**Strapless walking and crouching assist**

**Who needs it and why**
- People who can walk but tire: assembly workers who stand, step and crouch all day, and walkers with weak knees.
- A wearable walking assist: a saddle to sit on, two motor-driven legs and two shoes. It takes part of the body's weight off the wearer's legs.
- We are a small firm and build each one to a single customer's order, 30 a year.

**What it must do**
- Lift the wearer with 170 N in a deep crouch, both feet down.
- Share the lift between the legs as the wearer's weight shifts.
- Let the seat sink at least 300 mm from standing.
- Let each hip swing 25° back, 45° forward and 25° outward.
- Run 2 hours on a charge at 45 W average, at 22.2 V to suit our chargers.

**Fit**
- Wearers 165 to 175 cm tall, up to 70 kg; first shoe size 26.5 cm.
- No straps or belts round the body, and the seat must not tip.
- At most 280 mm wide at hip height, standing.
- Shoe centre lines at most 200 mm apart, standing.
- At most 6.5 kg with shoes and batteries.

**Safety and handling**
- Survives the wearer's whole weight, 700 N, on the seat in the deepest crouch.
- A stop within reach of either hand. After a stop or fault the legs must never lock.
- One person lifts and carries it by hand; grips hold twice its weight.
- Risk assessment to ISO 13482 before customers wear it.
- Use indoors and on dry paving.

**Cost**
- Build cost about €12,000 each.
- One-off tooling below €4,000 in all, since each order must pay for itself.

# The design

**What the legs have to carry**

The crouch sets the motors, and the wearer dropping onto the seat sets the stops. In a crouch each leg gives 85 N of the 170 N lift and holds up about 25 N of the device itself. With the whole weight on the seat, each leg takes 350 N. In walking, one leg carries the lift alone, but its knee is bent less and the lever is shorter.

**Inside the wearer's legs, not outside**

Legs outside the wearer's own have to clear hips of about 340 mm. With 35 mm for each, that makes 410 mm against 280 allowed. So the legs stand between the wearer's, under a narrow saddle. Each thigh is 35 mm thick, and its centre plane lies 18.5 mm from the middle. The ankle is cranked 28.5 mm outward from there, so that the shoes clear each other.

**A hip joint whose centre is inside the wearer**

Without straps, the saddle stays level only if the legs push through a point above it, near the wearer's centre of gravity. A plain hinge under the seat pushes from below, and the saddle tips. The wanted point lies about 84 mm above the seat, where no pin can go. An arc rail about that point does the job: four rollers on each thigh run in a groove at 159.5 mm radius.

The rollers sit 23.5° to 46° behind plumb, so they work as a lever. Near the straight knee, peak torque gives 475 N along the leg, and the front roller sees 2.36 times that, about 1,120 N. The needle track rollers hold 2,550 N static.

Both rails hang on one 10 mm fore-and-aft spindle behind the wearer, which gives the side swing. The worst eye takes 7.5 times the leg's force: 3,550 N on a 10 x 8 bush is 44 MPa, against 140 allowed.

**A knee drive that gets stronger as the wearer sinks**

From the arc's centre to the knee is 390 mm, and from knee to ankle 432 mm. With 100° of knee travel the leg shortens from 813 to 431 mm. In the deepest crouch the force passes 348 mm from the knee, so the knee needs 110 N x 0.348 m = 38 N m.

A motor on the knee axis has to give all of that, and its mass swings with the knee. I put it at the thigh's upper end and drive the knee by a rod, with a 25 mm crank and a 28 mm lug. The knee then gets 0.96 of the crank's torque upright and 1.66 in the deepest crouch, so 23 N m is enough there. The worst place is on the way down: 110 N x 0.313 m / 1.24 = 28 N m.

The motor gives 0.42 N m, and 0.42 x 70 x 0.9 = 26 N m at the crank; the reducer allows 50 N m at peak. So the drive passes through 170 N but holds only about 157 N there for long. A bigger motor costs mass that we don't have. Upright on one leg, 26 x 0.96 / 0.144 = 173 N, including at least 50 N of the device's own weight, so at most about 120 N of lift can be held.

The rod is 10 mm square, 7075 aluminium. It pulls when it lifts: peak torque on its shortest crank lever, 14.4 mm, gives 3.5 kN, or 73 MPa beside the eyes' bores (2 x 3 x 8 mm). It pushes only when the drive bends the knee, and there the drivers stop at the rated torque: 1.8 kN, while a plain bar of this size buckles at 4.6 kN.

Motor, encoder and two-stage planetary reducer lie on one axis and reach 85.5 mm out from the frame. Hips and ankles have no motors: the wearer moves them.

**Landing with the whole weight**

At the end of the fold the shank's rear edge lands on a polyurethane pad 32 mm from the knee. 350 N x 0.348 / 0.032 = 3.8 kN, or 14 MPa on 20 x 14 mm. A drop at least doubles that, so pad and frame must be worked out for it before release. There is no brake, because a braked knee locks. After a fault the knees are meant to run free, and the wearer must stand on their own legs.

**Into the shoe beside the foot**

A high-angle rod end makes the ankle's three axes in one bought joint. It sits on a pin through an L-shaped bracket of 4 mm 7075 that runs down the shoe's inner side and under the foot. The pin loads the bracket 21 mm off its middle: 475 x 21 / (14 x 4² / 6) = 267 MPa, even if the whole moment crossed the pin's hole. T6 yields at about 470, but notch and fatigue there, and at the rod's eyes, are still to be worked out. Hard T6 sheet of 4 mm may crack even at 20 mm, five thicknesses, so the bracket is bent soft at that radius and only then hardened to T6. Hardening may warp it, so it is straightened right after the quench, while it still gives, and then aged. Bend and straightness are still to be tested on a first piece. Load cells under heel and ball tell the controller how to share the lift.

**Milled bones, printed skin**

Thirty sets a year and €4,000 of tooling rule out injection moulds for more than a dozen different covers. They are printed in nylon powder (PA12) and painted, mostly with 1.5 to 2 mm walls. The powder carries the part, so hollow shells need no draft or supports.

Saddle frame, rails, thigh frames and shanks are milled from 7075-T6. The thigh frame is two open halves round the rod, so every pocket is reached from a flat face in two set-ups. Knee shafts, spindle and roller pins are turned steel, and then ground. Cushion and soles need simple foam moulds, the main tooling left. Motors, reducers, sensors, bearings and sewn uppers are bought.

**Power and leads**

Each thigh carries its own pack of six cells, 22.2 V and 2.2 Ah, close to its own driver. One pack in the saddle would send supply current of up to 12 A past each hip. As it is, a flat harness with 0.5 A rolls in a trough on the rail's back. The shoe's and ankle's leads run in the shank's channel and pass the knee in a loop.

The stop button sits in the front handle, under either palm. If it cut the gate drivers' supply at once, up to 170 N would drop back onto the wearer's legs. So the controller reads one contact and fades the lift out in 0.5 s. The other contact starts a timer on the power board, which cuts the supply after 0.6 s, whatever the controller does.

Two relays on each driver board lie in two of the motor's three leads. They fall open when the driver fails or that supply is cut. Each carries 20 A, against the bridge's peak of 19, and the four coils take 2.6 W of the 45. That they can also break a fault current without welding is to be tested; if they can't, they need a higher rating.

**Putting it together, and getting back in**

Bearings go into the outer thigh frame first, then the drive, the rod with crank and shank, the slider and the inner frame. The boards go on, and the rail closes round the slider with a screwed lid. Battery and covers follow, then ankle and shoe. Last, both rails go on the spindle, and back rest and cushion close the saddle.

For service the thigh's covers come off and the battery lifts from its hook-and-loop tape. A key reaches the drive's six screws through holes in the inner frame, so the frame stays closed.

**Check against the brief**

A stronger drive, or lighter drives and thighs, would wait for the buyer's answers below; the model that follows has neither. The trials, calculations and quotes still open above and below hold up its release.

- Lift of 170 N: missed as a continuous hold, about 157 N at the worst knee angle. Peak torque covers the passage. Does the buyer accept that? If not, motor and reducer need 8% more rated torque, which adds mass.
- Sharing the lift: sensors are in place; to be tested.
- Seat drop of 300 mm: met, about 340 mm.
- Hip swing: met, 30° back, 52° forward and 30° outward.
- Two hours at 45 W and 22.2 V: not shown. Two new packs hold 98 Wh against 90, but ageing, cut-off or one leg working harder can use up the difference. The usable charge is to be measured; if it falls short, the cells need more capacity.
- Wearers of 165 to 175 cm: to be tested. The seat reaches about 835 mm.
- Shoe size: met, about 279 mm inside for a 265 mm foot.
- No straps: met, there are none. Level seat: not shown. The saddle rolls freely about the arc's centre, so weight ahead of or behind it tips the seat. How far has to be worked out; comfort to be tested.
- Width at the hips: met, 246 mm over the motor caps.
- Shoe spacing: met, 177 mm at the ankles and 192 mm at the toes.
- Mass of 6.5 kg: missed. The pieces add up to about 7.4 kg, and drives and thighs are most of it. Question to the buyer: is 7.4 kg acceptable? If not, drives and thighs must both lose mass, since 0.9 kg off the two drives' 1.6 kg alone would cost most of the lift.
- 700 N on the seat: to be tested. With the weight centred, I estimate 200 MPa of bending in the saddle's spine, and more at its screw holes. Weight further forward, or a drop, raises both and has to be calculated first.
- Stop within reach: met, on the front handle.
- Legs that never lock: to be tested. There is no brake, but the 70:1 drive must turn backwards freely, also with a failed driver. A shorted transistor would brake the motor, so the relays open two of its three leads, and the one that is left closes no circuit. The stop's fade of 0.5 s is to be tried on wearers in a safety harness. What lift can safely vanish at once with a failed driver, or from both legs if the gate drivers' shared supply breaks, has to be tested there too, and may lower the lift.
- Carrying: a front handle on the saddle frame and a slot in the back rest; to be tested at twice the weight. The rear grip gives about 10 mm by estimate, so the stress in its shell and ribs must be known before that.
- ISO 13482: open. The risk assessment is still to be done, before customers wear it.
- Dry use: to be tested. The covers are the only protection and their joints are not sealed, so rain is out.
- Cost: not costed, neither the build nor the tooling; both need quotes before release. Printed covers, milled plate and bought drives serve it.

design.py (build123d, millimetres) builds the pieces and their assembly, and ends with product, the parts list, where each made piece names the folder of its shop programs. Its other words: bodies: what moves as one, the first standing still; joins: how the copies of a body hold; joints: a tree, each at 0 in the pose drawn; stops: copies that meet at the end of a range; loops: pins that close a linkage; couples: gears, screws, belts and cables; cables: drawn only; order: each copy with the way it comes from, and how far; show: about six seconds of the product at work; carries: the load of its use; yearly: how many are made in a year; spec: the ratings, loads, sizes and flows of such a product; drives: what moves each axis; balances: it walks, flies, swims or balances; unit: two parts of one bought reducer or screw. Part 1 of 4:

FILE: design.py
"""Bodyweight-support walking assist: a saddle, two motor-driven legs and two shoes."""
import functools
import math
from bisect import bisect
from itertools import accumulate

from build123d import *


# ---- Skeleton. Leg and saddle pieces are drawn in side view: X to the rear, Y up, Z to the wearer's left.
ANKLE_Z = 108  # ankle ball above the floor
SHANK, SHANK_LEAN = 432, 13.5  # knee to ankle, and its lean from upright
THIGH, THIGH_RISE = 365, 29  # knee to motor axis, and its rise from level
ARC = (325, 215)  # centre of the arc rail, from the knee: along the thigh and above it
LEG_X = 18.5  # middle of each leg from the middle of the saddle
ANKLE_OUT = 28.5  # ankle ball outside the middle of its leg
SPLAY, TOE_OUT = 1, 4  # as the wearer stands
SIDE_RANGE, HIP_RANGE, KNEE_RANGE = (-5, 30), (-30, 52), (-24, 76)  # the knee bends 20 to 120 degrees; its buffer is met 3 degrees past the straight end
ANKLE_RANGE = {"tilt": [-30, 30], "lean": [-30, 30], "turn": [-80, 45]}  # walking takes 45 either way; the rest lets the legs fold over the shoes

# ---- Knee drive
CRANK, LUG, KNEE_PIN_ANGLE, ROD = 25, 28, 39, 357  # the knee gets 0.96 of the crank's torque upright, 1.15 half way down and 1.66 in the deepest crouch
FORK, FORK_GAP, EYE_R, HUB_R = 14, 8.6, 8, 10.5
SLOT_CUTTER, KNEE_SHAFT_BORE = 80, 11
ROD_W, ROD_T, ROD_EYE_R, PIN_D = 10, 8, 9, 8
ROD_END, ROD_TAPER = 36, 14  # length that is thinned for the forks, and of the run-out behind it
KNEE_BEARING, DRIVE_BEARING, TAIL_BEARING, SHIM = (15, 28, 7), (17, 30, 7), (15, 28, 7), 0.5  # 6902; 6903 and 6902 on the reducer's shaft
HUB_D, KNEE_COLLAR, END_CAP = 19, 1.5, (1, 1.8, 0.2)  # what bears on an inner ring; the end cap's flange, spigot, and gap to the shaft
SPLINE, SPLINE_MODULE, SPLINE_TEETH = 17, 0.8, 20  # DIN 5480 17 x 0.8 x 20: 44 MPa on the flanks at peak torque
KNEE_STOP, KNEE_STOP_D, HEAD_R = (30, 158), 8, 16  # radius and angle of the buffer at the straight end; the shank's head
FOLD_STOP, FOLD_PAD, FOLD_PAD_AT = 77, (20, 14, 8), 32  # the shank's rear edge lands on a pad: the wearer's whole weight puts 3.8 kN, 14 MPa, on it
KNEE_SENSOR_R, KNEE_SENSOR_SEAT, KNEE_SENSOR_EAR = 23, 14, 1.2
RATIO = 70
PIN_PRESS, SHAFT_PRESS, BOND_GAP, LEAD_IN = 0.02, 0.04, 0.04, 0.4
SEAT_PRESS, JOURNAL_PRESS, CUP_PRESS, SEAT_SLIP = 0.01, 0.005, 0.025, 0.02  # bearing seats M7, journals k5; R6 for drawn cups in aluminium, G6 where a ring floats
JOURNAL_SLIP = 0.01  # g6 on the reducer's shaft, whose rings are clamped: the drive goes in and comes out by hand
PIN_GROOVE = (6, 0.8, 0.05)  # DIN 6799 6: diameter, width, and the rod pin's end play

NEEDLE_BEARING_BORE = 8  # shaft diameter, inside the needles
NEEDLE_BEARING_OD = 12  # outside diameter, once pressed in
NEEDLE_BEARING_L = 8  # width
NEEDLE_BEARING_NEEDLE = 1.5  # needle diameter
NEEDLE_BEARING_N = 19  # needles, without a cage
NEEDLE_BEARING_WALL = 0.5  # cup wall

# ---- Thigh frame
FRAME_HALF, FRAME_WAIST, FRAME_FLOOR, FRAME_WALL = 15.5, 12, 10.4, 1.8
DRIVE_FLOOR, BOSS_R, SMALL_BOSS_R, CORNER_R = 13, 4, 3, 3.2
KNEE_CHEEK_R, KNEE_CASE_R, DRIVE_CASE_R = 32, 39.3, 40
TOP_SLOPE, BOTTOM_SLOPE, DECK_SLOPE, DECK_HEIGHT, DECK_START = -5.5, -6, -4.8, 31.4, 72  # the battery lies on the deck, behind a step in the top
FRAME_SCREWS_TOP, FRAME_SCREWS_BOTTOM, HORN_SCREW = (64, 232), (125, 215, 305), (46, -9)
COVER_SCREWS, HOUSING_SCREWS = (46, 270), (160, 250)
HORN_HALF, HORN_ROOT, HORN_END = 8, -18, 58  # the horn behind the knee's pad
WINDOWS, WINDOW_W = ((84, 116), (140, 200), (224, 284)), 18
SLIDER_SCREWS, SLIDER_DOWEL, SLIDER_T = ((304, 30), (304, 14), (331, 32)), (318, 14), 5.5
SLIDER_FOOT = (298, 7, 325, 346)  # front, underside and rear of the slider's foot, and its rear where it leaves the frame
DOWEL_D, STOP_PIN_D, KNEE_STOP_L, DOWEL_SLIP, DOWEL_SLOT = 4, 5, 30, 0.02, 2  # the inner half slips off its two pins, with a hole and a slot
WIRE_WAY, WIRE_WAY_W = 74, 8
REDUCER_PCD, REDUCER_SCREWS, DRIVE_TURN, ACCESS_D = 60, 6, -9, 8  # the drive is turned so that a key passes the rod, through the inner frame, to each of its screws
BEARING_LIP, BEARING_FLOAT = 1.5, 0.1  # the outer frame's bearings locate; those of the inner frame float, so that it lifts off them

# ---- Motor, from the frame's outer face
FLANGE_D, FLANGE_T, HOUSING_D, REDUCER_D, REDUCER_L, GEAR_ROOM = 72, 4, 68, 53, 30, (48, 2, 29)
HOUSING_L, HOUSING_NOSE, CAP_D, CAP_SEAT_D, CAP_T = 83, (57, 45, 15), 38, 34, 2.5  # the nose is a cone behind a crease: its diameters and length
PLATE_D, PLATE_Z, PLATE_T, PLATE_FLANGE, PLATE_SPIGOT, PLATE_SCREW_R = 46, 36, 6, 3, (20, 1), 20
STATOR_D, STATOR_Z, STACK, WINDING, STATOR_BORE, AIR_GAP, ROTOR_BORE = 50, 53, 14, 4, 35, 0.6, 26
MOTOR_BEARING, REAR_BEARING_Z, BEARING_RELIEF = (8, 16, 5), 75, 13  # 688
INPUT_D, INPUT_FLAT, INPUT_Z, SUN_TOP = 6, 2, 28, 34.5  # the sun is bonded on, for 5 N m against 0.8 at peak; the steel flat alone would see 73 MPa
ROTOR_LAND, ROTOR_CORE = 2.5, 10
WAVE_WASHER = (15.6, 12.8, 0.2, 0.9)  # outside, inside, sheet and working height; 1.9 high when free
ENCODER_SCREW_R, ENCODER_D, ENCODER_T, HOUSING_THREAD = 12.5, 32, 3.5, 9
FLUTE_R, FLUTE_REACH, PLUG_SLOT = 8, 31, (7, 18)  # wire ways in the housing's mouth; the slot in the flange passes the plugs
HOUSING_RELIEF = ((63.4, 17.5, 28), (61.2, 28, 38), (58.6, 38, 49))  # behind the mouth the wall is thinned: diameter, from and to

# ---- Arc rail, from its centre; across from the middle of the saddle
RAIL_IN, RAIL_OUT, RAIL_FRONT = 141, 172, -36
RAIL_BACK, RAIL_FACE, GROOVE_FLOOR, LID_FACE, LID_T, LID_RIM = 6, 17.9, 9, 24.6, 4, 148.5
# The rollers lie behind the leg's line of force, so the end ones form a lever: near the straight knee the front one takes 2.36 times the leg's force and the rear one 1.75.
# At peak torque that is 1,115 N of 2,550 static, with 630 MPa on a track that dents at 900; and 830 N on the groove's outer wall, with 105 MPa at its root.
ROLLER_R, ROLLER, GROOVE_W, GROOVE_ROOT = 159.5, (7, 16, 7.8), 16.2, 1  # needle track rollers RSTO5
ROLLER_SEAT, ROLLER_HEAD, ROLLER_PLAY, ROLLER_SHIM_D, BLADE_IN = 6, (12, 0.7), 0.15, 13, 149
ROLLERS = (23.5, 30, 39.5, 46)  # degrees behind plumb
RAIL_SCREW_R, RAIL_SCREWS, RAIL_SINK, LID_END, LID_THREAD = 145.5, [-32 + 8.75 * k for k in range(13)], 6.8, 80, 8.9
GLIDE_T, RAIL_STOP_T, LID_EDGE, LID_RUN_OUT, LID_RECESS = 0.5, 5, 2, 0.9, (160, 14, 1)
EDGE_BREAK = 0.3  # on the cut edges of rail and lid, which a hand meets; milled and not drawn
CLIP_GROOVE = (8, 1.1, 0.1)  # DIN 6799 8: diameter, width, and the spindle's end play
# The hinge. A knuckle takes up to 7.5 times the leg's force: with 170 N that is 16 MPa on its bush and 67 in its eye;
# the wearer's whole weight, 350 N a leg, gives 33 on the bush and 260 in the hardened spindle.
SPINDLE_D, SPINDLE_HEAD, BUSH_D, KNUCKLE, KNUCKLE_GAP, KNUCKLE_BASE = 10, (14, 1.5), 12, 8, 1.1, 22.7
KNUCKLE_R, KNUCKLE_DROP, KNUCKLE_BLEND, KNUCKLE_FLARE = 11, 16, 5, (36, 15)  # the flare meets the rail's back so far down, with this radius
SIDE_STOP, SIDE_PIN, SIDE_BUFFER, TAIL, THRUST_T = (17, 19), (6, 50), (8, 28), 26, 1
# The hip harness rolls in a covered trough on the rail's back, led by an arm on the thigh
TROUGH_R, TROUGH_W, TROUGH_ENDS, TROUGH_WALL, TROUGH_FACE, TROUGH_FLOOR, TROUGH_SLIT = 160, 24, (-30.5, 70), 1.2, 1, 2, 3.6
TROUGH_SCREWS, TROUGH_SCREW_R, TROUGH_SEAT, TROUGH_THREAD, TROUGH_KEEPER = [(a + b) / 2 for a, b in zip(RAIL_SCREWS[1::3], RAIL_SCREWS[2::3])], 145.2, 3, 7, 18  # behind the keeper's start the harness lies still
CABLE_ARM, CABLE_ARM_SCREWS, CABLE_ARM_SEAT = (8, 19, 49), ((-6.5, 23), (6.5, 23)), 1.5  # width, foot and tip

# ---- Saddle, from the centre of the arc
SPINE_W, SPINE_T, SPINE_FRONT, SPINE_STEP, SPINE_FLUTE = 22, 11, -48, -22, (5.8, 7, -52)  # the flutes' width, depth and end
YOKE_W, YOKE_FRONT, YOKE_BROW, YOKE_BACK, YOKE_TOP, YOKE_CORNER, YOKE_CHEEK = 48, 123.5, 131, 180, 40, 6.2, 9.5  # the front cheek leans back to its brow
YOKE_LAND = 138  # inside the front cheek, a square face for the stop pins' drill
PAN_BEND, PAN_R, PAN_T, KEEL = (22, -2), 110, 3, 2.4
PAN_NOSE, PAN_NOSE_R = (-50, -75), 37
PAN_SCREWS, HANDLE_SCREWS, HANDLE_SEAT = (-38, -10, 18), ((-80, 16), (-80, -16)), -81
PAN_BEND_SCREWS, PAN_BEND_THREAD = (42, 60), 6  # the pan's rear hangs on these: degrees behind plumb, round its bend; the threads are blind, and leave the spine's top whole
NOSE_T, NOSE_TOP, NOSE_EAR_H, NOSE_HOLE_D, NOSE_HOLE_ANGLE = 8, -71, 15, 10, 210  # the spine runs up the pan's nose, and ends in an ear for each of the handle's screws
SLEEVE_BORE, SLEEVE_L = 8, 10  # lines the hole in the spine's nose, and keeps the stop button's lead off its edge
# degrees behind plumb, half width, radius of the seat's top
SEAT = [(-79, 42, 91), (-77, 52, 81), (-71, 56, 75), (-59, 51, 76), (-45, 41, 83), (-28, 34, 86), (-10, 33, 84), (8, 35, 84), (26, 43, 87), (43, 50, 90), (56, 52, 93), (65, 48, 98), (70, 41, 107), (72, 34, 119)]
SEAT_RIDGE, SEAT_GROOVE, EAR_DIP, WIRE_CHANNEL = 17, 5, ((32, 0), 124), 31
BELLY_R, BELLY_W, BELLY_EDGE = 138, 60, 12
HANDLE_FOOT, HANDLE_LEAN, HANDLE_H, HANDLE_T, HANDLE_TOP_W, HANDLE_FOOT_W = (-103, -109), 8, 74, 13, 102, 58
HANDLE_SCOOP = (36, 22, 7)  # the ramp under the hand slot: width, start and depth
STOP_BUTTON_H, STOP_WELL, STOP_PANEL = 14, (22, 5), 2.5  # on the handle's front, under either palm and clear of the grip; its head stands 3 out of a well
# height, half width, front, rear
BACK = [(-14, 38, 123, 180), (-8, 47, 119.5, 183.5), (4, 55, 118.5, 184.5), (30, 65, 122.5, 183.5), (55, 71, 126, 179), (74, 73, 129, 174), (100, 67, 137, 166), (122, 57, 142, 164), (131, 48, 145, 162), (135, 35, 149, 158)]
NECK = [(-39, 33, 111, 127), (-27, 34, 115, 132), (-14, 38, 118, 136), (2, 46, 120, 137)]
BACK_SPLIT, BACK_WALL, GRIP = 153, 2, (85, 114, 102, 80)  # the hand slot's bottom, top and widths
BACK_OPENING, BACK_APRON = (-2, 41), (-10, 14, 22)  # where the rails swing: its top and half width; the apron behind the yoke: its bottom, and its half widths there and at the top
BACK_POSTS, BACK_SCREWS = ((61, 45), (61, -45), (30, 34), (30, -34)), ((35, 15), (35, -15))
BACK_RIB, BACK_RIB_GAP, BACK_RIB_EDGES = 3, 0.3, (141, 168)  # thickness, room to the yoke, and the free edges in the front and the rear half, between which the leads rise
PADS, PAD_T, PAD_SAG, PAD_R = ((49, 73, 108, 100), (19, 42, 98, 78)), 3, 4, 200  # bottom, top and widths; the edges dip at the middle
PAD_PANEL, PANEL_SEAM = (8, 78, 124, 102), (1, 0.6)  # the panel round the pads, likewise; its seam's width and depth

# ---- Covers
SKIN, THIGH_HALF, THIGH_EDGE, KNEE_CAP_R = 1.5, 17.5, 7, 40
THIGH_SKIN = [(0, 0, KNEE_CAP_R), (44, -9, -3), (75, -32, 12), (385, -24, 26), (380, 14, 31), (*ARC, -174), (212, 58, 12), (20, 7, 50), (-31, 19, 10)]
BLACK_LINE = ((50, -1), (107, 0), (420, -19))
UNDER_SKIN = [(49, -13, 9), (84, -41, 11), (388, -60, 14), (403, -39, 12), (396, 10, 12), (58, 10, 12)]
KNEE_RING_R, KNEE_DASHES, STRIP_W, STRIP_SEAM, MOTOR_RING = 31, 8, 15, 205, (2.5, 1)
COVER_POSTS = ((26, 46), (200, 57), (397.5, 30.5))
COVER_NEST, HOUSING_NEST = 48, 33  # long covers lie corner to corner in the powder bed
CELL_R, CELL_OFFSET, BATTERY_L, BATTERY_U = 9.6, (7, 6), 199, 186  # two staggered rows of three 18650 cells in their sleeve
BATTERY_ROOM = 0.9  # on its tape, the pack has so much room at each side and end, and above: pack and covers stray by 0.55 a side
# along the shank, front, rear, half width
SHIN = [(24, -42, -14, 9.5), (38, -58, -19, 10.5), (56, -72, -29, 12.5), (82, -83, -40, 14.5), (112, -85, -43, 15), (150, -81, -42, 14), (200, -70.5, -32, 12), (235, -61.5, -25, 10.5), (264, -53.5, -19, 9.5)]
SHIN_TIP, SHIN_BROW = ((258, -52), (213, -28)), ((35, -30), (38, -62))  # the brow is cut back, and shows the shank's neck
SHIN_MOUTH = (60, 96, -46)  # where the neck leaves the cover's rear wall, the wall ends square at its full thickness: from, to and depth
BLADE_W, BLADE_ANGLE, BLADE_END, SHANK_EDGE = 24, 15, (397, -1), 3
ARM_LAP, ARM_SCREWS, SENSOR_SCREWS = (-66, -40), (-59, -47), (-8, 1)  # along the blade, from its end point
CHANNEL_W, CHANNEL_FLOOR, CHANNEL_LEDGE, CHANNEL_LID_T = 14, 5, 1.5, 1.5
CHANNEL_ENDS = (224, 238)  # degrees round the bow, where its front and rear sides begin
SENSOR_W, ANKLE_THREAD, ANKLE_NECK, ANKLE_FLATS, WASHER_T = 18, 11, 10, 14, 1
ANKLE_SOCKET = (17, 28)  # its flange, behind and above the ball
EYE = dict(bore=8, ball=19.05, ball_w=15, w=8, head=27, stud=42, thread=25)  # high-angle rod end M8: a wide ball in a narrow eye

# ---- Electrics
HEAT_PLATE_AT, HEAT_PLATE_SLOPE, HEAT_PLATE_L, HEAT_PLATE_T, HEAT_PLATE_BEND, HEAT_PLATE_W, HEAT_PLATE_LIP = (92, -50), -3.4, 204, 1.5, 1.5, 23, 10
BOARD_T, STANDOFF, STANDOFF_HOLE = 1.6, 4, 4.2
THERMAL_PAD, BATTERY_PAD, FOOT_CELL = (44, 22, 3), (190, 20, 2), (32, 32, 3.5)  # the driver squeezes its pad to 2.5
DRIVER, DRIVER_AT, DRIVER_HOLES, BRIDGE_X = (136, 28), (71, 17.5), ((-63.5, 0), (63.5, 0)), 7
AMPLIFIER, AMPLIFIER_AT, AMPLIFIER_HOLES = (60, 24), (172, 15.5), ((-25.5, 0), (25.5, 0))
CONTROLLER, CONTROLLER_AT, CONTROLLER_HOLES = (68, 42), 2, [(x, y) for x in (-30, 30) for y in (-17, 17)]
POWER, POWER_AT, POWER_HOLES = (74, 28), (143, 58), ((-33, 0), (33, 0))
PLUG_H, POWER_PLUG_H = 4.3, 10  # JST GH; XT30 and MR30
RELAY, RELAY_AT = (14, 13, 9.5), (8, 24)  # along the driver board, on the face away from the bridge and under the leads
DRIVER_PLUGS = {"battery": (55.5, 0), "motor": (48.5, 1.5), "sensors": (-52.5, -10.5), "encoder": (-40, 10.5), "hip": (-28.4, 10.5), "button": (-16.8, 10.5), "amplifier": (-53.5, 10.5)}
AMPLIFIER_PLUGS = {"driver": (-13, -8.5), "lamp": (-13, 8.5), "ankle": (3, 8.5), "foot": (3, -8.5), "knee": (15, 8.5)}
POWER_PLUGS = {"left": (21, 10), "right": (-21, 10), "controller": (-21, -10), "stop": (0, 5)}
CONTROLLER_PLUG = (31, -8)
HARNESS_U, HARNESS_D, HARNESS_W = 320, 0.7, 3.8  # where the hip's flat harness leaves the thigh, and its section
PHASE_D = 2.3  # 1.5 mm2 in silicone, as the battery's leads

# ---- Shoe: X to the rear, Y to the inner side, Z up, from the floor under its middle line at the ankle
BALL_Y, BRACKET_Y, BRACKET_T, BRACKET_BEND, PLATE_LEVEL = 28, 47, 4, 20, 10
BRACKET_W, PLATE_NECK, FOOT_SOCKET, FOOT_LEAD = 40, 24, (19.5, 56.5, 80), 2.5  # the cells' lead runs beside the bracket's rear edge
# along, outer side, inner side, top, fullness
UPPER = [(-108, -51, 45, 60, 3), (-38, -55, 47, 66, 2.7), (-5, -53, 43, 86, 2.2), (30, -48, 41, 111, 2.1), (70, -44, 39, 130, 2.4), (105, -42, 39, 141, 2.7), (176, -40, 38, 146, 2.8)]
SOLE = [(-112, -2), (-103, -32), (-78, -53), (-38, -59.5), (10, -56), (70, -49), (122, -46), (163, -36), (181, 0), (163, 34), (122, 44), (70, 44), (10, 47), (-38, 51), (-78, 46), (-103, 27)]
SOLE_WIDEST, SOLE_EDGE, LASTING_T = 10, 20, 1.5  # the upper's margin reaches so far in from the sole's edge
SOLE_WALL = ((0, 4), (4, 1.2), (SOLE_WIDEST, 0), (24, 0.5), (25, 1.2), (40, 1.6))  # height and inset
TREADS, TREAD = (-70, -52, -34, -16, 2, 20, 38, 124, 142, 160), (4.5, 8, 36)  # the grooves' depth; their depth where they notch the sole's wall, and how far from the middle that begins
WELT = ((-120, 23), (-60, 20), (35, 20), (105, 34), (190, 36))
COLLAR = ((24, 160), (33, 104), (62, 93), (105, 88), (138, 102), (160, 111), (190, 111), (190, 160))
FLAP = [(-41, 62, 0), (-24, 47, 20), (25, 40, 60), (70, 55, 40), (104, 76, 8), (60, 93, 20), (33, 104, 0), (24, 125, 0), (-41, 125, 0)]
SIDE_PANELS = ([(-66, 10), (-36, 38, 40), (25, 35, 80), (78, 50, 60), (116, 76, 40), (146, 120), (146, 95), (118, 58, 60), (70, 32, 80), (10, 10)], [(112, 10), (128, 56, 40), (158, 88, 20), (190, 92), (190, 10)])  # the sweep along each flank, and the heel counter
UPPER_T, PANEL_T, TOE_STRIPE_W, LAST_WIDEST = 2.5, 0.8, 38, 18
FOOT_CELLS, LOAD_PLATES, LOAD_PLATE_T, INSOLE_T = (-35, 132), ((66, 72), (60, 56)), 1.5, 2  # under ball and heel


# ---- Places worked out from the sizes
def polar(r, angle, about=(0, 0)):
    return about[0] + r * math.cos(math.radians(angle)), about[1] + r * math.sin(math.radians(angle))


def plumb(r, angle):
    """A point of the rail, so many degrees behind plumb."""
    return polar(r, angle - 90)


def on_line(line, x, lift=0):
    (x0, y0), (x1, y1) = line
    return x, y0 + (y1 - y0) * (x - x0) / (x1 - x0) + lift


def slope(line):
    return math.degrees(math.atan2(line[1][1] - line[0][1], line[1][0] - line[0][0]))


def crank_angle(knee):
    """Where the crank points with the knee bent by so much more."""
    reach = math.dist(pin := polar(LUG, KNEE_PIN_ANGLE + knee), MOTOR_AT)
    return slope((MOTOR_AT, pin)) + math.degrees(math.acos((reach**2 + CRANK**2 - ROD**2) / (2 * reach * CRANK)))


MOTOR_AT, KNEE_PIN = (THIGH, 0), polar(LUG, KNEE_PIN_ANGLE)
CRANK_ANGLE = crank_angle(0)
CRANK_PIN = polar(CRANK, CRANK_ANGLE, MOTOR_AT)  # below the shaft: the rod crosses the line between the shafts
SHANK_ANGLE = SHANK_LEAN - 90 - THIGH_RISE
LUG_ANGLE = KNEE_PIN_ANGLE - SHANK_ANGLE
STOP_AT = polar(*KNEE_STOP)
FRAME_TOP = (top := polar(KNEE_CASE_R, 90 + TOP_SLOPE)), polar(THIGH, TOP_SLOPE, top)
FRAME_BOTTOM = polar(-THIGH, BOTTOM_SLOPE, bottom := polar(DRIVE_CASE_R, BOTTOM_SLOPE - 90, MOTOR_AT)), bottom
DECK = (0, DECK_HEIGHT), polar(THIGH, DECK_SLOPE, (0, DECK_HEIGHT))
TOP_BOSS, BOTTOM_BOSS = (lambda u: on_line(FRAME_TOP, u, -BOSS_R) if u < DECK_START else on_line(DECK, u, -SMALL_BOSS_R)), (lambda u: on_line(FRAME_BOTTOM, u, BOSS_R))
FRAME_SCREWS = [*map(TOP_BOSS, FRAME_SCREWS_TOP), *map(BOTTOM_BOSS, FRAME_SCREWS_BOTTOM), HORN_SCREW]
COVER_HOLES, HOUSING_HOLES = [*map(TOP_BOSS, COVER_SCREWS)], [*map(BOTTOM_BOSS, HOUSING_SCREWS)]
REDUCER_HOLES = [polar(REDUCER_PCD / 2, 30 + k * 360 / REDUCER_SCREWS) for k in range(REDUCER_SCREWS)]
DRIVE = Pos(*MOTOR_AT) * Rot(0, 0, DRIVE_TURN)
DRIVE_HOLES = [tuple((DRIVE * Pos(*p)).position)[:2] for p in REDUCER_HOLES]
PLATE_SCREWS = [polar(PLATE_SCREW_R, k * 120) for k in range(3)]
KNEE_SENSOR_SCREWS = [(0, way * KNEE_SENSOR_R) for way in (1, -1)]
BED, FOOTBED = PLATE_LEVEL + BRACKET_T, PLATE_LEVEL + BRACKET_T + FOOT_CELL[2] + LOAD_PLATE_T + INSOLE_T
ROLLER_AT = [polar(ROLLER_R, a - 90 - THIGH_RISE, ARC) for a in ROLLERS]
ROLLER_SPAN = math.degrees((ROLLER[1] / 2 + RAIL_STOP_T - GROOVE_W / 2) / ROLLER_R)  # from a roller at its stop to the centre of the groove's end
GROOVE = (ROLLERS[0] - HIP_RANGE[1] - ROLLER_SPAN, ROLLERS[-1] - HIP_RANGE[0] + ROLLER_SPAN)
KNUCKLES = [YOKE_FRONT + YOKE_CHEEK + KNUCKLE_GAP + base + right for base in (0, KNUCKLE_BASE) for right in (0, KNUCKLE + KNUCKLE_GAP)]  # left and right in turn
RAIL_HOLES, TROUGH_HOLES = [plumb(RAIL_SCREW_R, a) for a in RAIL_SCREWS], [plumb(TROUGH_SCREW_R, a) for a in TROUGH_SCREWS]
CABLE_ARM_HOLES = [(HARNESS_U + x, y) for x, y in CABLE_ARM_SCREWS]
YOKE_IN = (KNUCKLES[0] - KNUCKLE_GAP, KNUCKLES[-1] + KNUCKLE + KNUCKLE_GAP)
blade = lambda along, across=0: polar(across, BLADE_ANGLE + 90, polar(along, BLADE_ANGLE, BLADE_END))
NECK_HOLLOW = (102, 12, 56)  # the shank's rear edge runs from its head into this
FOLD_ANGLE = SHANK_ANGLE + FOLD_STOP + slope(((0, 0), NECK_HOLLOW)) - math.degrees(math.asin((NECK_HOLLOW[2] + HEAD_R) / math.hypot(*NECK_HOLLOW[:2])))
horn = lambda along, behind: polar(HEAD_R + FOLD_PAD[2] + behind, FOLD_ANGLE + 90, polar(FOLD_PAD_AT + along, FOLD_ANGLE))  # from the middle of the pad's back
UP = (Align.CENTER, Align.CENTER, Align.MIN)


# ---- Sketches
def closed(spans):
    """A face from (start, middle, end) arcs or single points, joined by straight lines."""
    edges = []
    for span, following in zip(spans, spans[1:] + spans[:1]):
        if len(span) == 3:
            edges.append(Edge.make_three_point_arc(*span))
        if math.dist(span[-1], following[0]) > 1e-6:
            edges.append(Edge.make_line(span[-1], following[0]))
    face = Face(Wire(edges))
    return Sketch([face if face.normal_at().Z > 0 else -face])


def belt(circles):
    """The outline that runs anticlockwise round circles (x, y, r); a negative r is a hollow, 0 a corner."""
    ways = [slope((a, b)) - math.degrees(math.asin((b[2] - a[2]) / math.dist(a[:2], b[:2]))) - 90 for a, b in zip(circles, circles[1:] + circles[:1])]
    spans = []
    for (x, y, r), come, go in zip(circles, ways[-1:] + ways, ways):
        turn = (go - come) % 360 if r > 0 else -((come - go) % 360)
        spans.append([polar(r, come + turn * f, (x, y)) for f in ((0, 0.5, 1) if r else (0,))])
    return closed(spans)


def cornered(points):
    """A polygon (x, y, r) with each corner rounded by its r."""
    spans = []
    for a, p, b in zip(points[-1:] + points, points, points[1:] + points[:1]):
        r, come, go = (*p, 0)[2], slope((a, p)), slope((p, b))
        turn = (go - come + 180) % 360 - 180
        side = math.copysign(90, turn)
        centre = polar(r, come + side, polar(-r * math.tan(math.radians(abs(turn) / 2)), come, p))
        spans.append([polar(r, come - side + turn * f, centre) for f in (0, 0.5, 1)] if r else [p[:2]])
    return closed(spans)


def sector(r0, r1, a0, a1, about=(0, 0)):
    return closed([[polar(r1, a, about) for a in (a0, (a0 + a1) / 2, a1)], [polar(r0, a, about) for a in (a1, (a0 + a1) / 2, a0)] if r0 else [about]])


def arc_slot(r, width, a0, a1, about=(0, 0)):
    end = lambda a, k: [polar(width / 2, a + k + t, polar(r, a, about)) for t in (0, 90, 180)]
    side = lambda radius, angles: [polar(radius, a, about) for a in angles]
    return closed([side(r + width / 2, (a0, (a0 + a1) / 2, a1)), end(a1, 0), side(r - width / 2, (a1, (a0 + a1) / 2, a0)), end(a0, 180)])


def disc(r, at=(0, 0)):
    return Sketch([Face(Wire.make_circle(r, Plane((*at, 0))))])


def box(x0, y0, x1, y1, r=0):
    return cornered([(x0, y0, r), (x1, y0, r), (x1, y1, r), (x0, y1, r)])


def softened(sketch, r, where=lambda v: True):
    """The sketch with its sharp corners rounded."""
    face = sketch.faces()[0]
    kink = lambda v: abs(Vector.dot(*[e.tangent_at(0 if (e @ 0 - Vector(v)).length < 1e-4 else 1) for e in face.edges() if min((e @ t - Vector(v)).length for t in (0, 1)) < 1e-4][:2])) < 0.999
    return Sketch([face.fillet_2d(r, [v for v in face.vertices() if where(v) and not any(e.is_closed and (e @ 0 - Vector(v)).length < 1e-4 for e in face.edges()) and kink(v)])])


def layer(sketch, z0, z1, mode=Mode.ADD, on=Plane.XY):
    """Extrudes a sketch from one level to another."""
    return extrude(on.offset(min(z0, z1)) * sketch, abs(z1 - z0), dir=on.z_dir, mode=mode)


def rounds(points, d, z0, z1, mode=Mode.SUBTRACT, on=Plane.XY):
    """Holes, or bosses, from one level to another."""
    with Locations(*[on.location * Pos(*p, min(z0, z1)) for p in points]):
        Cylinder(d / 2, abs(z1 - z0), align=UP, mode=mode)


def cones(points, d, z, way, on=Plane.XY, depth=None):
    """Countersinks of 90 degrees, d across at level z, that narrow in the given way."""
    with Locations(*[on.location * Pos(*p, z) * Rot(0 if way > 0 else 180, 0, 0) for p in points]):
        Cone(d / 2, d / 2 - (depth or d / 2), depth or d / 2, align=UP, mode=Mode.SUBTRACT)


def bores(points, d, half):
    """Reamed holes through a piece that lies about z = 0, with a lead-in at each end."""
    rounds(points, d, -half, half)
    for way in (1, -1):
        cones(points, d + 2 * LEAD_IN, way * half, -way, depth=LEAD_IN)


def turned(profile, mode=Mode.ADD):
    """Revolves a half section (r, z) about Z."""
    return revolve(Plane.XZ * cornered(profile), Axis.Z, mode=mode)


def slab(sketch, z0, z1, edge=0, faces=(0, -1)):
    """A sketch extruded as a solid of its own, with the edges of its faces rounded."""
    solid = Solid.extrude(Pos(0, 0, z0) * sketch.faces()[0], (0, 0, z1 - z0))
    return solid.fillet(edge, [e for k in faces for e in solid.faces().sort_by(Axis.Z)[k].edges()]) if edge else solid


def handed(make, about=Plane.XY):
    """The right leg's piece, from the left leg's."""
    def mirrored():
        with BuildPart() as piece:
            add(make().mirror(about))
        return piece.part
    return mirrored


ALONG_X = Plane(origin=(0, 0, 0), x_dir=(0, 1, 0), z_dir=(1, 0, 0))  # sketch (Y, Z), along X
ALONG_Y = Plane(origin=(0, 0, 0), x_dir=(1, 0, 0), z_dir=(0, 1, 0))  # sketch (X, -Z), along Y


# ---- Lofted bodies
def section(x, y0, y1, z0, z1, n, mid, slope, side):
    """The outline across X at x: y0 to y1 wide at height mid, z0 to z1 high. n: 2 an ellipse, 3 full, 6 nearly square; (above, below) if they differ. Both halves lean in from mid by slope, the draft."""
    y, half, edges = (y0 + y1) / 2, (y1 - y0) / 2, []
    for high, power in zip((z1 - mid, z0 - mid), n if isinstance(n, tuple) else (n, n)):
        if abs(high) < 1e-6:
            edges.append(Edge.make_line((x, y1, mid), (x, y0, mid)))
            continue
        lean = min(slope * abs(high), 0.6 * half)
        turns = [k * math.pi / 400 for k in range(401)]
        rise = [abs(math.sin(t)) ** (2 / power) if 0 < k < 400 else 0 for k, t in enumerate(turns)]
        fine = [Vector(x, y + (half - lean * r) * math.copysign(abs(math.cos(t)) ** (2 / power), math.cos(t)), mid + high * r) for t, r in zip(turns, rise)]
        run = [0, *accumulate((b - a).length for a, b in zip(fine, fine[1:]))]
        spots = [(bisect(run, s := run[-1] * k / 12) - 1, s) for k in range(1, 12)]
        points = [fine[0], *(fine[i] + (fine[i + 1] - fine[i]) * ((s - run[i]) / (run[i + 1] - run[i])) for i, s in spots), fine[-1]]
        ways = [Vector(0, -lean, way * high).normalized() * (run[-1] / 12) for way in (1, -1)]
        edges.append(Edge.make_spline(points, ways, parameters=list(range(13)), scale=False))
    return Wire([edges[side < 0], Edge.make_line((x, y0, mid), (x, y1, mid))] if side else edges)


def rounded(s, depth, how):
    """Rows that close the end s over depth: a "dome", a barrel about "y" or "z" (which narrows at its tip, for draft), or "flat" with an edge of that radius."""
    x, y0, y1, z0, z1, n, mid = s
    y, out = (y0 + y1) / 2, []
    for f in (0.12, 0.2, 0.3, 0.4, 0.5, 0.6, 0.7, 0.8, 0.87, 0.93, 0.97, 0.99, 1):
        fy, fz = {"dome": (f, f), "y": (1, f), "z": (f, 1 - (1 - f) ** 4 * 1.3), "flat": (1, 1)}[how]
        edge = abs(depth) * (1 - f) * (how == "flat")
        out.append((x + depth * (1 - math.sqrt(1 - f * f)), y + (y0 - y) * fy + edge, y + (y1 - y) * fy - edge, mid + (z0 - mid) * fz + edge, mid + (z1 - mid) * fz - edge, n, mid))
    return out


def even(rows):
    """Rows at even steps, on curves that pass through the given ones and never overshoot them: a loft through uneven sections bulges."""
    flat = [(*r[:5], *(r[5] if isinstance(r[5], tuple) else (r[5], r[5])), r[6]) for r in rows]
    steps = [math.hypot(b[0] - a[0], max(abs(v - u) for u, v in zip(a[1:5], b[1:5]))) for a, b in zip(flat, flat[1:])]
    rates = [[(v - u) / h for u, v in zip(a, b)] for a, b, h in zip(flat, flat[1:], steps)]
    slopes = [rates[0], *([2 * p * q / (p + q) if p * q > 0 else 0 for p, q in zip(a, b)] for a, b in zip(rates, rates[1:])), rates[-1]]
    out, count = [], min(max(round(sum(steps) / 15), 20), 40)
    for i in range(count):
        s, k = i * sum(steps) / (count - 1), 0
        while k < len(steps) - 1 and s > steps[k]:
            s, k = s - steps[k], k + 1
        t, h = s / steps[k], steps[k]
        r = [(1 + 2 * t) * (1 - t) ** 2 * a + t * (1 - t) ** 2 * h * p + t * t * (3 - 2 * t) * b + t * t * (t - 1) * h * q for a, b, p, q in zip(flat[k], flat[k + 1], slopes[k], slopes[k + 1])]
        out.append((*r[:5], (r[5], r[6]), r[7]))
    return out


def laid(rows, wall, start, end, past):
    rows = [(*r[:5], r[5] if len(r) > 5 else 2.5, r[6] if len(r) > 6 else (r[3] + r[4]) / 2) for r in rows]
    if wall:
        slope = lambda k, i: (rows[min(k + 1, len(rows) - 1)][i] - rows[max(k - 1, 0)][i]) / (rows[min(k + 1, len(rows) - 1)][0] - rows[max(k - 1, 0)][0])
        rows = [(r[0], *(r[i] + wall * math.hypot(1, slope(k, i)) * (1 if i % 2 else -1) for i in range(1, 5)), *r[5:]) for k, r in enumerate(rows)]
    for way, how in ((1, start), (-1, end)):
        first, rest = (rows[0], rows[1:]) if way > 0 else (rows[-1], rows[-2::-1])
        first = (first[0] + way * (wall if how else -past * bool(wall)), *first[1:])
        rows = ((rounded(first, way * max(how[0] - wall, 1), how[1]) if how else [first]) + rest)[::way]
    return even(rows)


def body(rows, wall=0.0, start=None, end=None, side=0, past=1.0, draft=1.5, at=Plane.XY):
    """A smooth solid along X through rows (x, y0, y1, z0, z1, n, mid); n and mid may be left off; mid = z0 (a flat bottom) is for solid bodies with square or dome ends only.
    start, end: (depth, "dome", "y", "z" or "flat") closes that end inside the first or last x, round or with an edge radius, and the next row lies further in than depth; None cuts it square and leaves it open.
    With wall: the room inside, which runs past an open end. side: 1 or -1 gives only what lies above or below mid; a room then reaches 1 past it, so that a half shell is the one less the other. at: where X, Y and Z lie."""
    rows = [(*r[:6], r[6] - side * bool(wall)) for r in laid(rows, wall, start, end, past)]
    near = [(rows[max(k - 1, 0)], rows[min(k + 1, len(rows) - 1)]) for k in range(len(rows))]
    steep = [min(math.hypot(1, max(abs(b[1] - a[1]), abs(b[2] - a[2])) / (b[0] - a[0])), 4) for a, b in near]
    return Solid.make_loft([at * section(*r, math.tan(math.radians(draft)) * s, side) for r, s in zip(rows, steep)])


# ---- Saddle
def seat_side(lift=0):
    """All that lies above the seat pan's top, lowered by lift, in side view."""
    return belt([(*PAN_NOSE, PAN_NOSE_R + lift), (*PAN_BEND, PAN_R + lift), (YOKE_IN[0] - 2, -8, 2 + lift), (111, 60, 30 + lift), (-70, 60, 30 + lift)])


def fan(section):
    """A loft round the arc's centre, through the rows of the seat."""
    return Solid.make_loft([Plane((0, 0, 0), x_dir=(*plumb(1, a), 0), z_dir=(*polar(1, a), 0)) * section(half, top) for a, half, top in SEAT])


def frame_side(more=0):
    """The saddle frame in side view: the spine, and the yoke that carries the spindle."""
    low, (front, rear), roof = PAN_BEND[1] - PAN_R, YOKE_IN, YOKE_TOP - 8 - YOKE_CORNER
    circles = [(SPINE_FRONT + 3, low + 3, 3), (*PAN_BEND, PAN_R), (front - 2, -8, 2), (front + YOKE_CORNER, 9, -YOKE_CORNER), (YOKE_LAND - 1, SIDE_STOP[1] - SIDE_PIN[0] / 2, 1),
               (YOKE_LAND + YOKE_CORNER, roof, -YOKE_CORNER), (rear - YOKE_CORNER, roof, -YOKE_CORNER), (rear + 2, -8, 2), (YOKE_BACK - 2, -8, 2),
               (YOKE_BACK - 8, YOKE_TOP - 8, 8), (YOKE_BROW + 1, YOKE_TOP - 1, 1), (YOKE_BROW - 8, 30, -8), (YOKE_FRONT + 6, 11, 6), (YOKE_FRONT - 8, -8.5, -8), (*PAN_BEND, SPINE_T - PAN_R), (SPINE_FRONT + 3, low + SPINE_T - 3, 3)]
    return belt([(x, y, r + more) for x, y, r in circles])


def nose_side(over=0, behind=0):
    """All that lies under and in front of the spine's nose, in side view, with room over its tip and behind it."""
    back, level, top = PAN_NOSE[0] - PAN_NOSE_R + NOSE_T + behind, PAN_BEND[1] - PAN_R + SPINE_T + behind, NOSE_TOP + over
    return cornered([(-100, top), (back, top, 2), (back, level, PAN_NOSE_R - SPINE_T - behind), (SPINE_FRONT + 3, level), (SPINE_FRONT + 3, -120), (-100, -120)])


@functools.cache
def make_cushion():
    def section(half, top):
        left = [(top + 17, half), (top + 4.5, half * 0.85), (top, SEAT_RIDGE)]
        points = [(150, half), *left, (top + SEAT_GROOVE, 0), *[(r, -w) for r, w in left[::-1]], (150, -half)]
        ways = [(-1, 0), (-1, 0), (-0.55, -0.83), (0, -1), (0, -1), (0, -1), (0.55, -0.83), (1, 0), (1, 0)]
        run = [Edge.make_spline([Vector(*p) for p in points[1:-1]], [Vector(*w) for w in ways[1:-1]])]
        return Wire([Edge.make_line(points[0], points[1]), *run, Edge.make_line(points[-2], points[-1]), Edge.make_line(points[-1], points[0])])
    with BuildPart() as cushion:
        add(fan(section))
        layer(seat_side(), -70, 70, Mode.INTERSECT)
        layer(frame_side(0.5), -WIRE_CHANNEL / 2, WIRE_CHANNEL / 2, Mode.SUBTRACT)  # lies over the spine
        layer(nose_side(0.5, 7), -WIRE_CHANNEL / 2, WIRE_CHANNEL / 2, Mode.SUBTRACT)  # over its nose and the stop button's lead
        ears = cornered([(-100, NOSE_TOP + 0.5), (HANDLE_SEAT + 3, NOSE_TOP + 0.5), (HANDLE_SEAT + 13, -120), (-100, -120)])
        layer(ears, -YOKE_W / 2 - 0.5, YOKE_W / 2 + 0.5, Mode.SUBTRACT)  # over the handle's screws
        rounds([EAR_DIP[0]], EAR_DIP[1], -120, -60, on=ALONG_X)  # the dip between the front ears
    return cushion.part


def pan_bosses():
    """Under the pan: four posts for the controller, two for the under cover."""
    return [(CONTROLLER_AT + x, z) for x, z in CONTROLLER_HOLES], [(-47, 0), (55, 0)]


def pan_bend_holes():
    """On the spine's underside, where the screws in the pan's bend go in; z points into it."""
    return [Plane((*polar(PAN_R, a - 90, PAN_BEND), 0), x_dir=(0, 0, 1), z_dir=(*plumb(-1, a), 0)) for a in PAN_BEND_SCREWS]


@functools.cache
def make_seat_pan():
    low = PAN_BEND[1] - PAN_R
    with BuildPart() as pan:
        add(fan(lambda half, top: box(70, -half - 1.5, 150, half + 1.5).wire()))
        layer(seat_side(PAN_T), -70, 70, Mode.INTERSECT)
        layer(box(-120, -52, -60, 0), -70, 70, Mode.SUBTRACT)  # the cushion's ears stand free
        layer(box(-70, -38, -40, 38, 8), -120, -60, Mode.SUBTRACT, ALONG_X)  # behind the hand slot
        layer(seat_side(PAN_T + KEEL) & box(-66, -130, 27, -90), -13, 13)  # a keel takes the screws' countersunk heads
        board, cover = pan_bosses()
        rounds(board, 6, low - PAN_T - 3, low - 1, Mode.ADD, ALONG_Y)
        for x, z in cover:
            rounds([(x, z)], 7, -math.sqrt((BELLY_R - 7) ** 2 - x * x), low + (8 if x > 0 else -1), Mode.ADD, ALONG_Y)
        layer(seat_side(), -70, 70, Mode.SUBTRACT)
        rounds(board, 1.7, low - PAN_T - 3, low + 2, on=ALONG_Y)
        for x, z in cover:
            rounds([(x, z)], 2.2, -BELLY_R, low - 1 + (5 if x > 0 else 0), on=ALONG_Y)
        rounds([(x, 0) for x in PAN_SCREWS], 4.5, low - 10, low + 1, on=ALONG_Y)
        cones([(x, 0) for x in PAN_SCREWS], 9, low - PAN_T - KEEL, 1, ALONG_Y)
        for hole in pan_bend_holes():
            rounds([(0, 0)], 3.6, -PAN_T - 1, 1, on=hole)
        rounds(HANDLE_SCREWS, 3.2, -100, -70, on=ALONG_X)
        rounds([(0, 0)], 13, -30, 0, on=stop_panel())  # for the stop button's lead
        layer(belt([(44, 14, 3.5), (50, 14, 3.5)]), -130, -90, Mode.SUBTRACT, ALONG_Y)  # for the controller's harness
        for way in (1, -1):  # relief for the rails at the end of their side swing
            add(slab(sector(RAIL_IN - 1, RAIL_OUT, -50, -20), 0, way * (LID_FACE + LID_T)).rotate(Axis.X, -way * (SIDE_RANGE[1] + 3)), mode=Mode.SUBTRACT)
    return pan.part


def cover_seats():
    return [(x, z, -math.sqrt((BELLY_R - 7) ** 2 - x * x)) for x, z in pan_bosses()[1]]


@functools.cache
def make_under_cover():
    half = BELLY_W / 2
    with BuildPart() as cover:
        add(slab(disc(BELLY_R), -half, half, BELLY_EDGE).rotate(Axis.Z, 90))
        add(slab(disc(BELLY_R - SKIN), SKIN - half, half - SKIN, BELLY_EDGE - SKIN).rotate(Axis.Z, 90), mode=Mode.SUBTRACT)
        for x, z, y in cover_seats():
            add(Solid.make_cylinder(4.5, 20, Plane((x, y, z), z_dir=(0, -1, 0))) & slab(disc(BELLY_R - 0.5), -half, half))
            rounds([(x, z)], 3.2, y - 20, y, on=ALONG_Y)
            rounds([(x, z)], 6.2, y - 20, y - 2, on=ALONG_Y)
        layer(seat_side(PAN_T + 0.2), -70, 70, Mode.SUBTRACT)
        layer(cornered([(0, 0), plumb(220, -34), (0, -260), (200, -200), plumb(220, 70)]), -70, 70, Mode.INTERSECT)
    return cover.part


def handle_plane():
    """On the handle's front: x across, y up it, z to the rear."""
    return Plane((*HANDLE_FOOT, 0), x_dir=(0, 0, -1), z_dir=(*polar(1, HANDLE_LEAN), 0))


def stop_panel():
    """The floor of the stop button's well; its z points forward."""
    return Plane(handle_plane().from_local_coords((0, STOP_BUTTON_H, STOP_WELL[1])), x_dir=(0, 0, 1), z_dir=-handle_plane().z_dir)


@functools.cache
def make_front_handle():
    top, foot, (width, start, deep) = HANDLE_TOP_W / 2, HANDLE_FOOT_W / 2, HANDLE_SCOOP
    outline = belt([(foot - 12, 12, 12), (top - 16, HANDLE_H - 16, 16), (16 - top, HANDLE_H - 16, 16), (12 - foot, 12, 12)])
    slot = belt([(22, 45, 8), (29, 53, 8), (-29, 53, 8), (-22, 45, 8)])
    with BuildPart() as handle:
        add(handle_plane() * slab(outline - slot, 0, HANDLE_T, 5))
        cheeks = belt([(foot - 12, 13, 11), (foot - 2, 38, 8), (2 - foot, 38, 8), (12 - foot, 13, 11)]) - belt([(22, 45, 10), (29, 53, 10), (-29, 53, 10), (-22, 45, 10)])
        layer(softened(cheeks, 1.5), HANDLE_T / 2, 44, on=handle_plane())
        layer(seat_side(PAN_T), -70, 70, Mode.SUBTRACT)
        ramp = handle_plane().location * Pos(0, start) * Rot(math.degrees(math.atan(deep / 16)), 0, 0)
        add(ramp * slab(cornered([(-width / 2, -5), (width / 2, -5), (width / 2 + 5, 24), (-width / 2 - 5, 24)]), -12, 0, 2.5, (-1,)), mode=Mode.SUBTRACT)
        layer(cornered([(5 - foot, 4.5, 6), (foot - 5, 4.5, 6), (foot + 1, 24, 3), (-1 - foot, 24, 3)]), STOP_WELL[1] + STOP_PANEL, 44, Mode.SUBTRACT, handle_plane())  # hollow behind the button
        rounds([(0, 0)], STOP_WELL[0], 0, 10, on=stop_panel())
        rounds([(0, 0)], 12.2, -STOP_PANEL, 0, on=stop_panel())
        rounds(HANDLE_SCREWS, 2.2, -101, -80, on=ALONG_X)
    return handle.part

@functools.cache
def back_body(wall=0):
    rows = [(h, wall - half, half - wall, front + wall, rear - wall, (2.5, 5), BACK_SPLIT + 1) for h, half, front, rear in BACK if not wall or -10 < h < 132]
    return body(rows, draft=0, at=ALONG_X)


def pad_plane():
    """The floor of the pads' recesses: x across, y up, z to the rear."""
    return Plane((119.6, 0, 0), x_dir=(0, 0, -1), z_dir=(*polar(1, -8.3), 0))


def pad_outline(sizes, more=0, corner=9):
    low, high, wide, narrow = sizes
    right = [(narrow / 2 - corner, low + corner, corner + more), (wide / 2 - 5, high - 5, 5 + more)]
    return belt([(0, low - PAD_SAG + PAD_R / 2, PAD_R / 2 + more), *right, (0, high - PAD_SAG + PAD_R, more - PAD_R), *[(-x, y, r) for x, y, r in right[::-1]]])


POWER_POSTS = [(POWER_AT[1] + y, x) for x, y in POWER_HOLES]


def back_ribs():
    """They take the grip's load to the yoke: in each half a rib at each side of it, with a web to the lower post, and in front a shelf across its roof"""
    (front, rear), (post_y, post_z), top = BACK_RIB_EDGES, BACK_POSTS[2], GRIP[0]
    flank, roof = YOKE_W / 2 + BACK_RIB_GAP, YOKE_TOP + BACK_RIB_GAP
    with BuildPart(mode=Mode.PRIVATE) as ribs:
        layer(box(110, roof, front, roof + BACK_RIB), -flank, flank)
        for way in (1, -1):
            for side in (cornered([(110, -8), (122, -8), (front, 21), (front, top), (110, top)]), cornered([(YOKE_BACK, -8), (190, -8), (190, top), (rear, top), (rear, 8)])):
                layer(side, way * flank, way * (flank + BACK_RIB))
                layer(side & box(110, post_y - BACK_RIB, 190, post_y + BACK_RIB), way * flank, way * post_z)
    return ribs.part


@functools.cache
def back_shell():
    (low, high, wide, narrow), (top, half), (hem, hem_half, root_half) = GRIP, BACK_OPENING, BACK_APRON
    slot = lambda more: belt([(low + 10, 10 - wide / 2, 10 + more), (high - 10, 10 - narrow / 2, 10 + more), (high - 10, narrow / 2 - 10, 10 + more), (low + 10, wide / 2 - 10, 10 + more)])
    grip = lambda wall: Solid.make_loft([ALONG_X.offset(x) * slot(more + wall).wire() for x, more in ((128, 9), (140, 2.5), (152, 0), (164, 2.5), (176, 9))])
    with BuildPart() as shell:
        add(back_body())
        add(back_body(BACK_WALL) - grip(BACK_WALL) - back_ribs(), mode=Mode.SUBTRACT)
        add(grip(0), mode=Mode.SUBTRACT)
        layer(box(YOKE_IN[0], -30, YOKE_BACK + 0.5, top), -half, half, Mode.SUBTRACT)  # the rails swing here
        layer(cornered([(YOKE_IN[0], -15), (190, -15), (190, hem), (YOKE_IN[0] + 3, hem)]), -50, 50, Mode.SUBTRACT)
        for way in (1, -1):  # the apron ends while it still has a wall
            layer(cornered([(hem, way * hem_half), (top, way * root_half), (top, way * half), (hem, way * half)]), YOKE_BACK, 190, Mode.SUBTRACT, ALONG_X)
        rounds([(0, 0)], SPINDLE_HEAD[0] + 1, 170, YOKE_BACK + SPINDLE_HEAD[1] + 0.4, on=ALONG_X)
    return shell.part


@functools.cache
def make_back_rest_front():
    with BuildPart() as front:
        add(back_shell())
        layer(box(BACK_SPLIT - 0.1, -60, 200, 150), -90, 90, Mode.SUBTRACT)
        seam = pad_outline(PAD_PANEL, PANEL_SEAM[0], 18) - pad_outline(PAD_PANEL, 0, 18)
        add((pad_plane() * slab(seam, -10, 16)) - back_body(PANEL_SEAM[1]), mode=Mode.SUBTRACT)
        for pad in PADS:
            layer(pad_outline(pad, 1.5), -1.2, BACK_WALL, on=pad_plane())
        for post in BACK_POSTS:
            add(Solid.make_cylinder(4, 40, Plane((BACK_SPLIT - 0.1, *post), z_dir=(-1, 0, 0))) & back_body(1.2))
        rounds(POWER_POSTS, 6, 129, POWER_AT[0], Mode.ADD, ALONG_X)
        add(body([(h, -half, half, x0, x1, 5, (x0 + x1) / 2) for h, half, x0, x1 in NECK], draft=0, at=ALONG_X))  # the neck, over the spine
        for pad in PADS:
            layer(pad_outline(pad, 0.3), -10, 0, Mode.SUBTRACT, pad_plane())
        layer(frame_side(0.3) + cornered([(118, -45), (160, -45), (160, 0), (135, 0)]), -WIRE_CHANNEL / 2, WIRE_CHANNEL / 2, Mode.SUBTRACT)
        layer(cornered([(115.5, -40), (160, -40), (160, 5), (122, 5), (122, -14)]), -29.5, 29.5, Mode.SUBTRACT)  # the harnesses come up here
        layer(frame_side(0.3) & box(100, SPINE_STEP - KNUCKLE_BLEND, 160, 28), -YOKE_W / 2 - 0.5, YOKE_W / 2 + 0.5, Mode.SUBTRACT)
        layer(box(YOKE_IN[0], -40, 160, BACK_OPENING[0]), -BACK_OPENING[1], BACK_OPENING[1], Mode.SUBTRACT)
        rounds([(0, 0)], 17.5, YOKE_FRONT - 3.3, 130, on=ALONG_X)  # over the spindle's clip
        layer(box(125.5, 30, YOKE_BROW, YOKE_TOP + 1), -BACK_POSTS[2][1], BACK_POSTS[2][1])  # a bar across the yoke's front
        rounds(BACK_POSTS + BACK_SCREWS, 3.2, 110, 160, on=ALONG_X)
        rounds(BACK_POSTS, 6, 110, BACK_SPLIT - 4, on=ALONG_X)
        rounds(BACK_SCREWS, 6.2, 110, YOKE_BROW - 3.5, on=ALONG_X)
        rounds(POWER_POSTS, 1.7, POWER_AT[0] - 7, POWER_AT[0], on=ALONG_X)
    return front.part


@functools.cache
def make_back_rest_rear():
    with BuildPart() as rear:
        add(back_shell())
        layer(box(100, -60, BACK_SPLIT - 0.1, 150), -90, 90, Mode.SUBTRACT)
        for post in BACK_POSTS:
            add(Solid.make_cylinder(3.5, 40, Plane((BACK_SPLIT - 0.1, *post), z_dir=(1, 0, 0))) & back_body(1.2))
        rounds([(4, 14), (4, -14)], 8, YOKE_BACK + 0.2, YOKE_BACK + 3, Mode.ADD, ALONG_X)  # these bear on the yoke when the wearer leans back
        rounds(BACK_POSTS, 2.2, 150, BACK_SPLIT + 11, on=ALONG_X)
    return rear.part


def make_pad(k):
    with BuildPart() as pad:
        layer(pad_outline(PADS[k]), 0, PAD_T)
    return pad.part


make_upper_pad, make_lower_pad = functools.partial(make_pad, 0), functools.partial(make_pad, 1)


# ---- Thigh covers
def thigh_side(inset=0):
    return belt([(x, y, r - inset) for x, y, r in THIGH_SKIN])


def black_side(gap=0):
    """Where the under housing takes over from the white covers."""
    return cornered([(30, -90), (430, -90), *[(x, y + gap) for x, y in BLACK_LINE[::-1]], (30, -14 + gap)]) - disc(KNEE_CAP_R + 1.2 - gap)


def strip_zones(more=0):
    """The grey strips: along the thigh's front, and down its rear end. Each is an outline seen from outside, and the way it is seen."""
    front = Plane((-45, 20, 0), x_dir=(*polar(1, 14), 0), z_dir=(*polar(1, 104), 0))
    rear = Plane((392, 0, 0), x_dir=(0, 1, 0), z_dir=(1, 0, 0))
    half = STRIP_W / 2 + more
    return [(box(14 - more, -half, 250 + more, half, half - 1), front, (-22, 50)), (box(-13 - more, -half, 41 + more, half, 4), rear, (0, 30))]


@functools.cache
def thigh_shell():
    with BuildPart() as shell:
        add(slab(thigh_side(), -THIGH_HALF, THIGH_HALF, THIGH_EDGE))
        add(slab(thigh_side(SKIN), SKIN - THIGH_HALF, THIGH_HALF - SKIN, THIGH_EDGE - SKIN), mode=Mode.SUBTRACT)
        layer(black_side(0.3), -20, 20, Mode.SUBTRACT)
        layer(sector(20, 60, 164, 352), -FORK / 2 - 1.5, FORK / 2 + 1.5, Mode.SUBTRACT)  # the shank swings here
        layer(box(30, HORN_ROOT - 0.5, 50, 1.5), -FRAME_WAIST - 0.3, FRAME_WAIST + 0.3, Mode.SUBTRACT)  # the frame's horn passes here
        layer(box(296, 30, 378, 60), -1, SLIDER_T + 1, Mode.SUBTRACT)  # the slider's way out
        for outline, seen, depth in strip_zones():
            layer(outline, *depth, Mode.SUBTRACT, seen)
    return shell.part


def cover_half(side):
    """A white half shell with its posts, the battery's ribs and the knee's ring of slots."""
    inside, bay = side * (THIGH_HALF - SKIN + 0.2), BATTERY_L / 2 + BATTERY_ROOM
    with BuildPart() as half:
        add(thigh_shell())
        layer(box(-60, -60, 430, 90), 0, -side * 20, Mode.SUBTRACT)
        for post in COVER_POSTS:
            rounds([post], 7.5, 0, inside, Mode.ADD)
        rounds(COVER_HOLES, 8, side * FRAME_WAIST, inside, Mode.ADD)
        layer(battery_place() * box(-bay, -CELL_OFFSET[0] - 4, bay, CELL_OFFSET[0] + 4), 0, side * (CELL_OFFSET[1] + CELL_R + BATTERY_ROOM), Mode.SUBTRACT)
        for end in (-1, 1):  # the battery lies between these
            layer(battery_place() * box(end * (bay + 1) - 1, -5, end * (bay + 1) + 1, 9), side * 5, inside)
        if side > 0:
            layer(disc(FLANGE_D / 2 + 0.5 + MOTOR_RING[0], MOTOR_AT) - black_side(0.3), THIGH_HALF - 1, THIGH_HALF + MOTOR_RING[1])  # the boss round the motor
            rounds([MOTOR_AT], FLANGE_D + 1, 5, 20)
            rounds(COVER_POSTS, 2.2, -1, 11)
            rounds(COVER_HOLES, 2.8, FRAME_WAIST - 3, FRAME_WAIST, Mode.ADD)  # pegs into the frame
            turned([(0, THIGH_HALF - 1), (KNEE_RING_R + 2.5, THIGH_HALF - 1), (KNEE_RING_R + 2.5, THIGH_HALF), (KNEE_RING_R - 3, THIGH_HALF + 1.2), (0, THIGH_HALF + 1.8)])
            rounds([(0, 0)], 2 * KNEE_RING_R - 7, FRAME_HALF, THIGH_HALF - 0.2)  # room for the knee's sensor
            for k in range(KNEE_DASHES):
                layer(arc_slot(KNEE_RING_R, 2, k * 360 / KNEE_DASHES + 8, k * 360 / KNEE_DASHES + 37), 15, 21, Mode.SUBTRACT)
            for start in (18, 46):
                layer(arc_slot(KNEE_CAP_R + 6, 2, start, start + 22), 15, 21, Mode.SUBTRACT)
        else:
            layer(box(HARNESS_U - CABLE_ARM[0] / 2 - 0.6, -1, HARNESS_U + CABLE_ARM[0] / 2 + 0.6, FRAME_WAIST + CABLE_ARM_FACES[1] + 0.5), 30, 50, Mode.SUBTRACT, ALONG_Y)  # the cable arm leaves here; open, so that the cover comes off past it
            rounds([MOTOR_AT], HUB_D + 3, SKIN - THIGH_HALF - 0.5, 0)  # over the drive's end cap
            rounds(COVER_POSTS, 3.2, -20, 1)
            rounds(COVER_POSTS, 6, -20, -4)
            rounds(COVER_HOLES, 3.4, -20, 0)
            rounds(COVER_HOLES, 6.2, -20, -FRAME_WAIST - 2.5)
    return half.part


def battery_place():
    return Pos(*on_line(DECK, BATTERY_U)) * Rot(0, 0, DECK_SLOPE) * Pos(0, BATTERY_PAD[2] + CELL_OFFSET[0] + CELL_R)


def nested(shape, angle):
    with BuildPart() as piece:
        add(shape.transform_shape(Matrix(Rot(0, 0, angle).wrapped.Transformation())))
    return piece.part


outer_cover, inner_cover = functools.cache(lambda: cover_half(1)), functools.cache(lambda: cover_half(-1))
make_outer_cover_left = lambda: nested(outer_cover(), COVER_NEST)
make_outer_cover_right = lambda: nested(outer_cover().mirror(Plane.XY), COVER_NEST)
make_inner_cover_left = lambda: nested(inner_cover(), COVER_NEST)
make_inner_cover_right = lambda: nested(inner_cover().mirror(Plane.XY), COVER_NEST)
LAMP = Plane((*polar(50, 112, (20, 7)), 0), x_dir=(*polar(1, 22), 0), z_dir=(*polar(1, 112), 0))
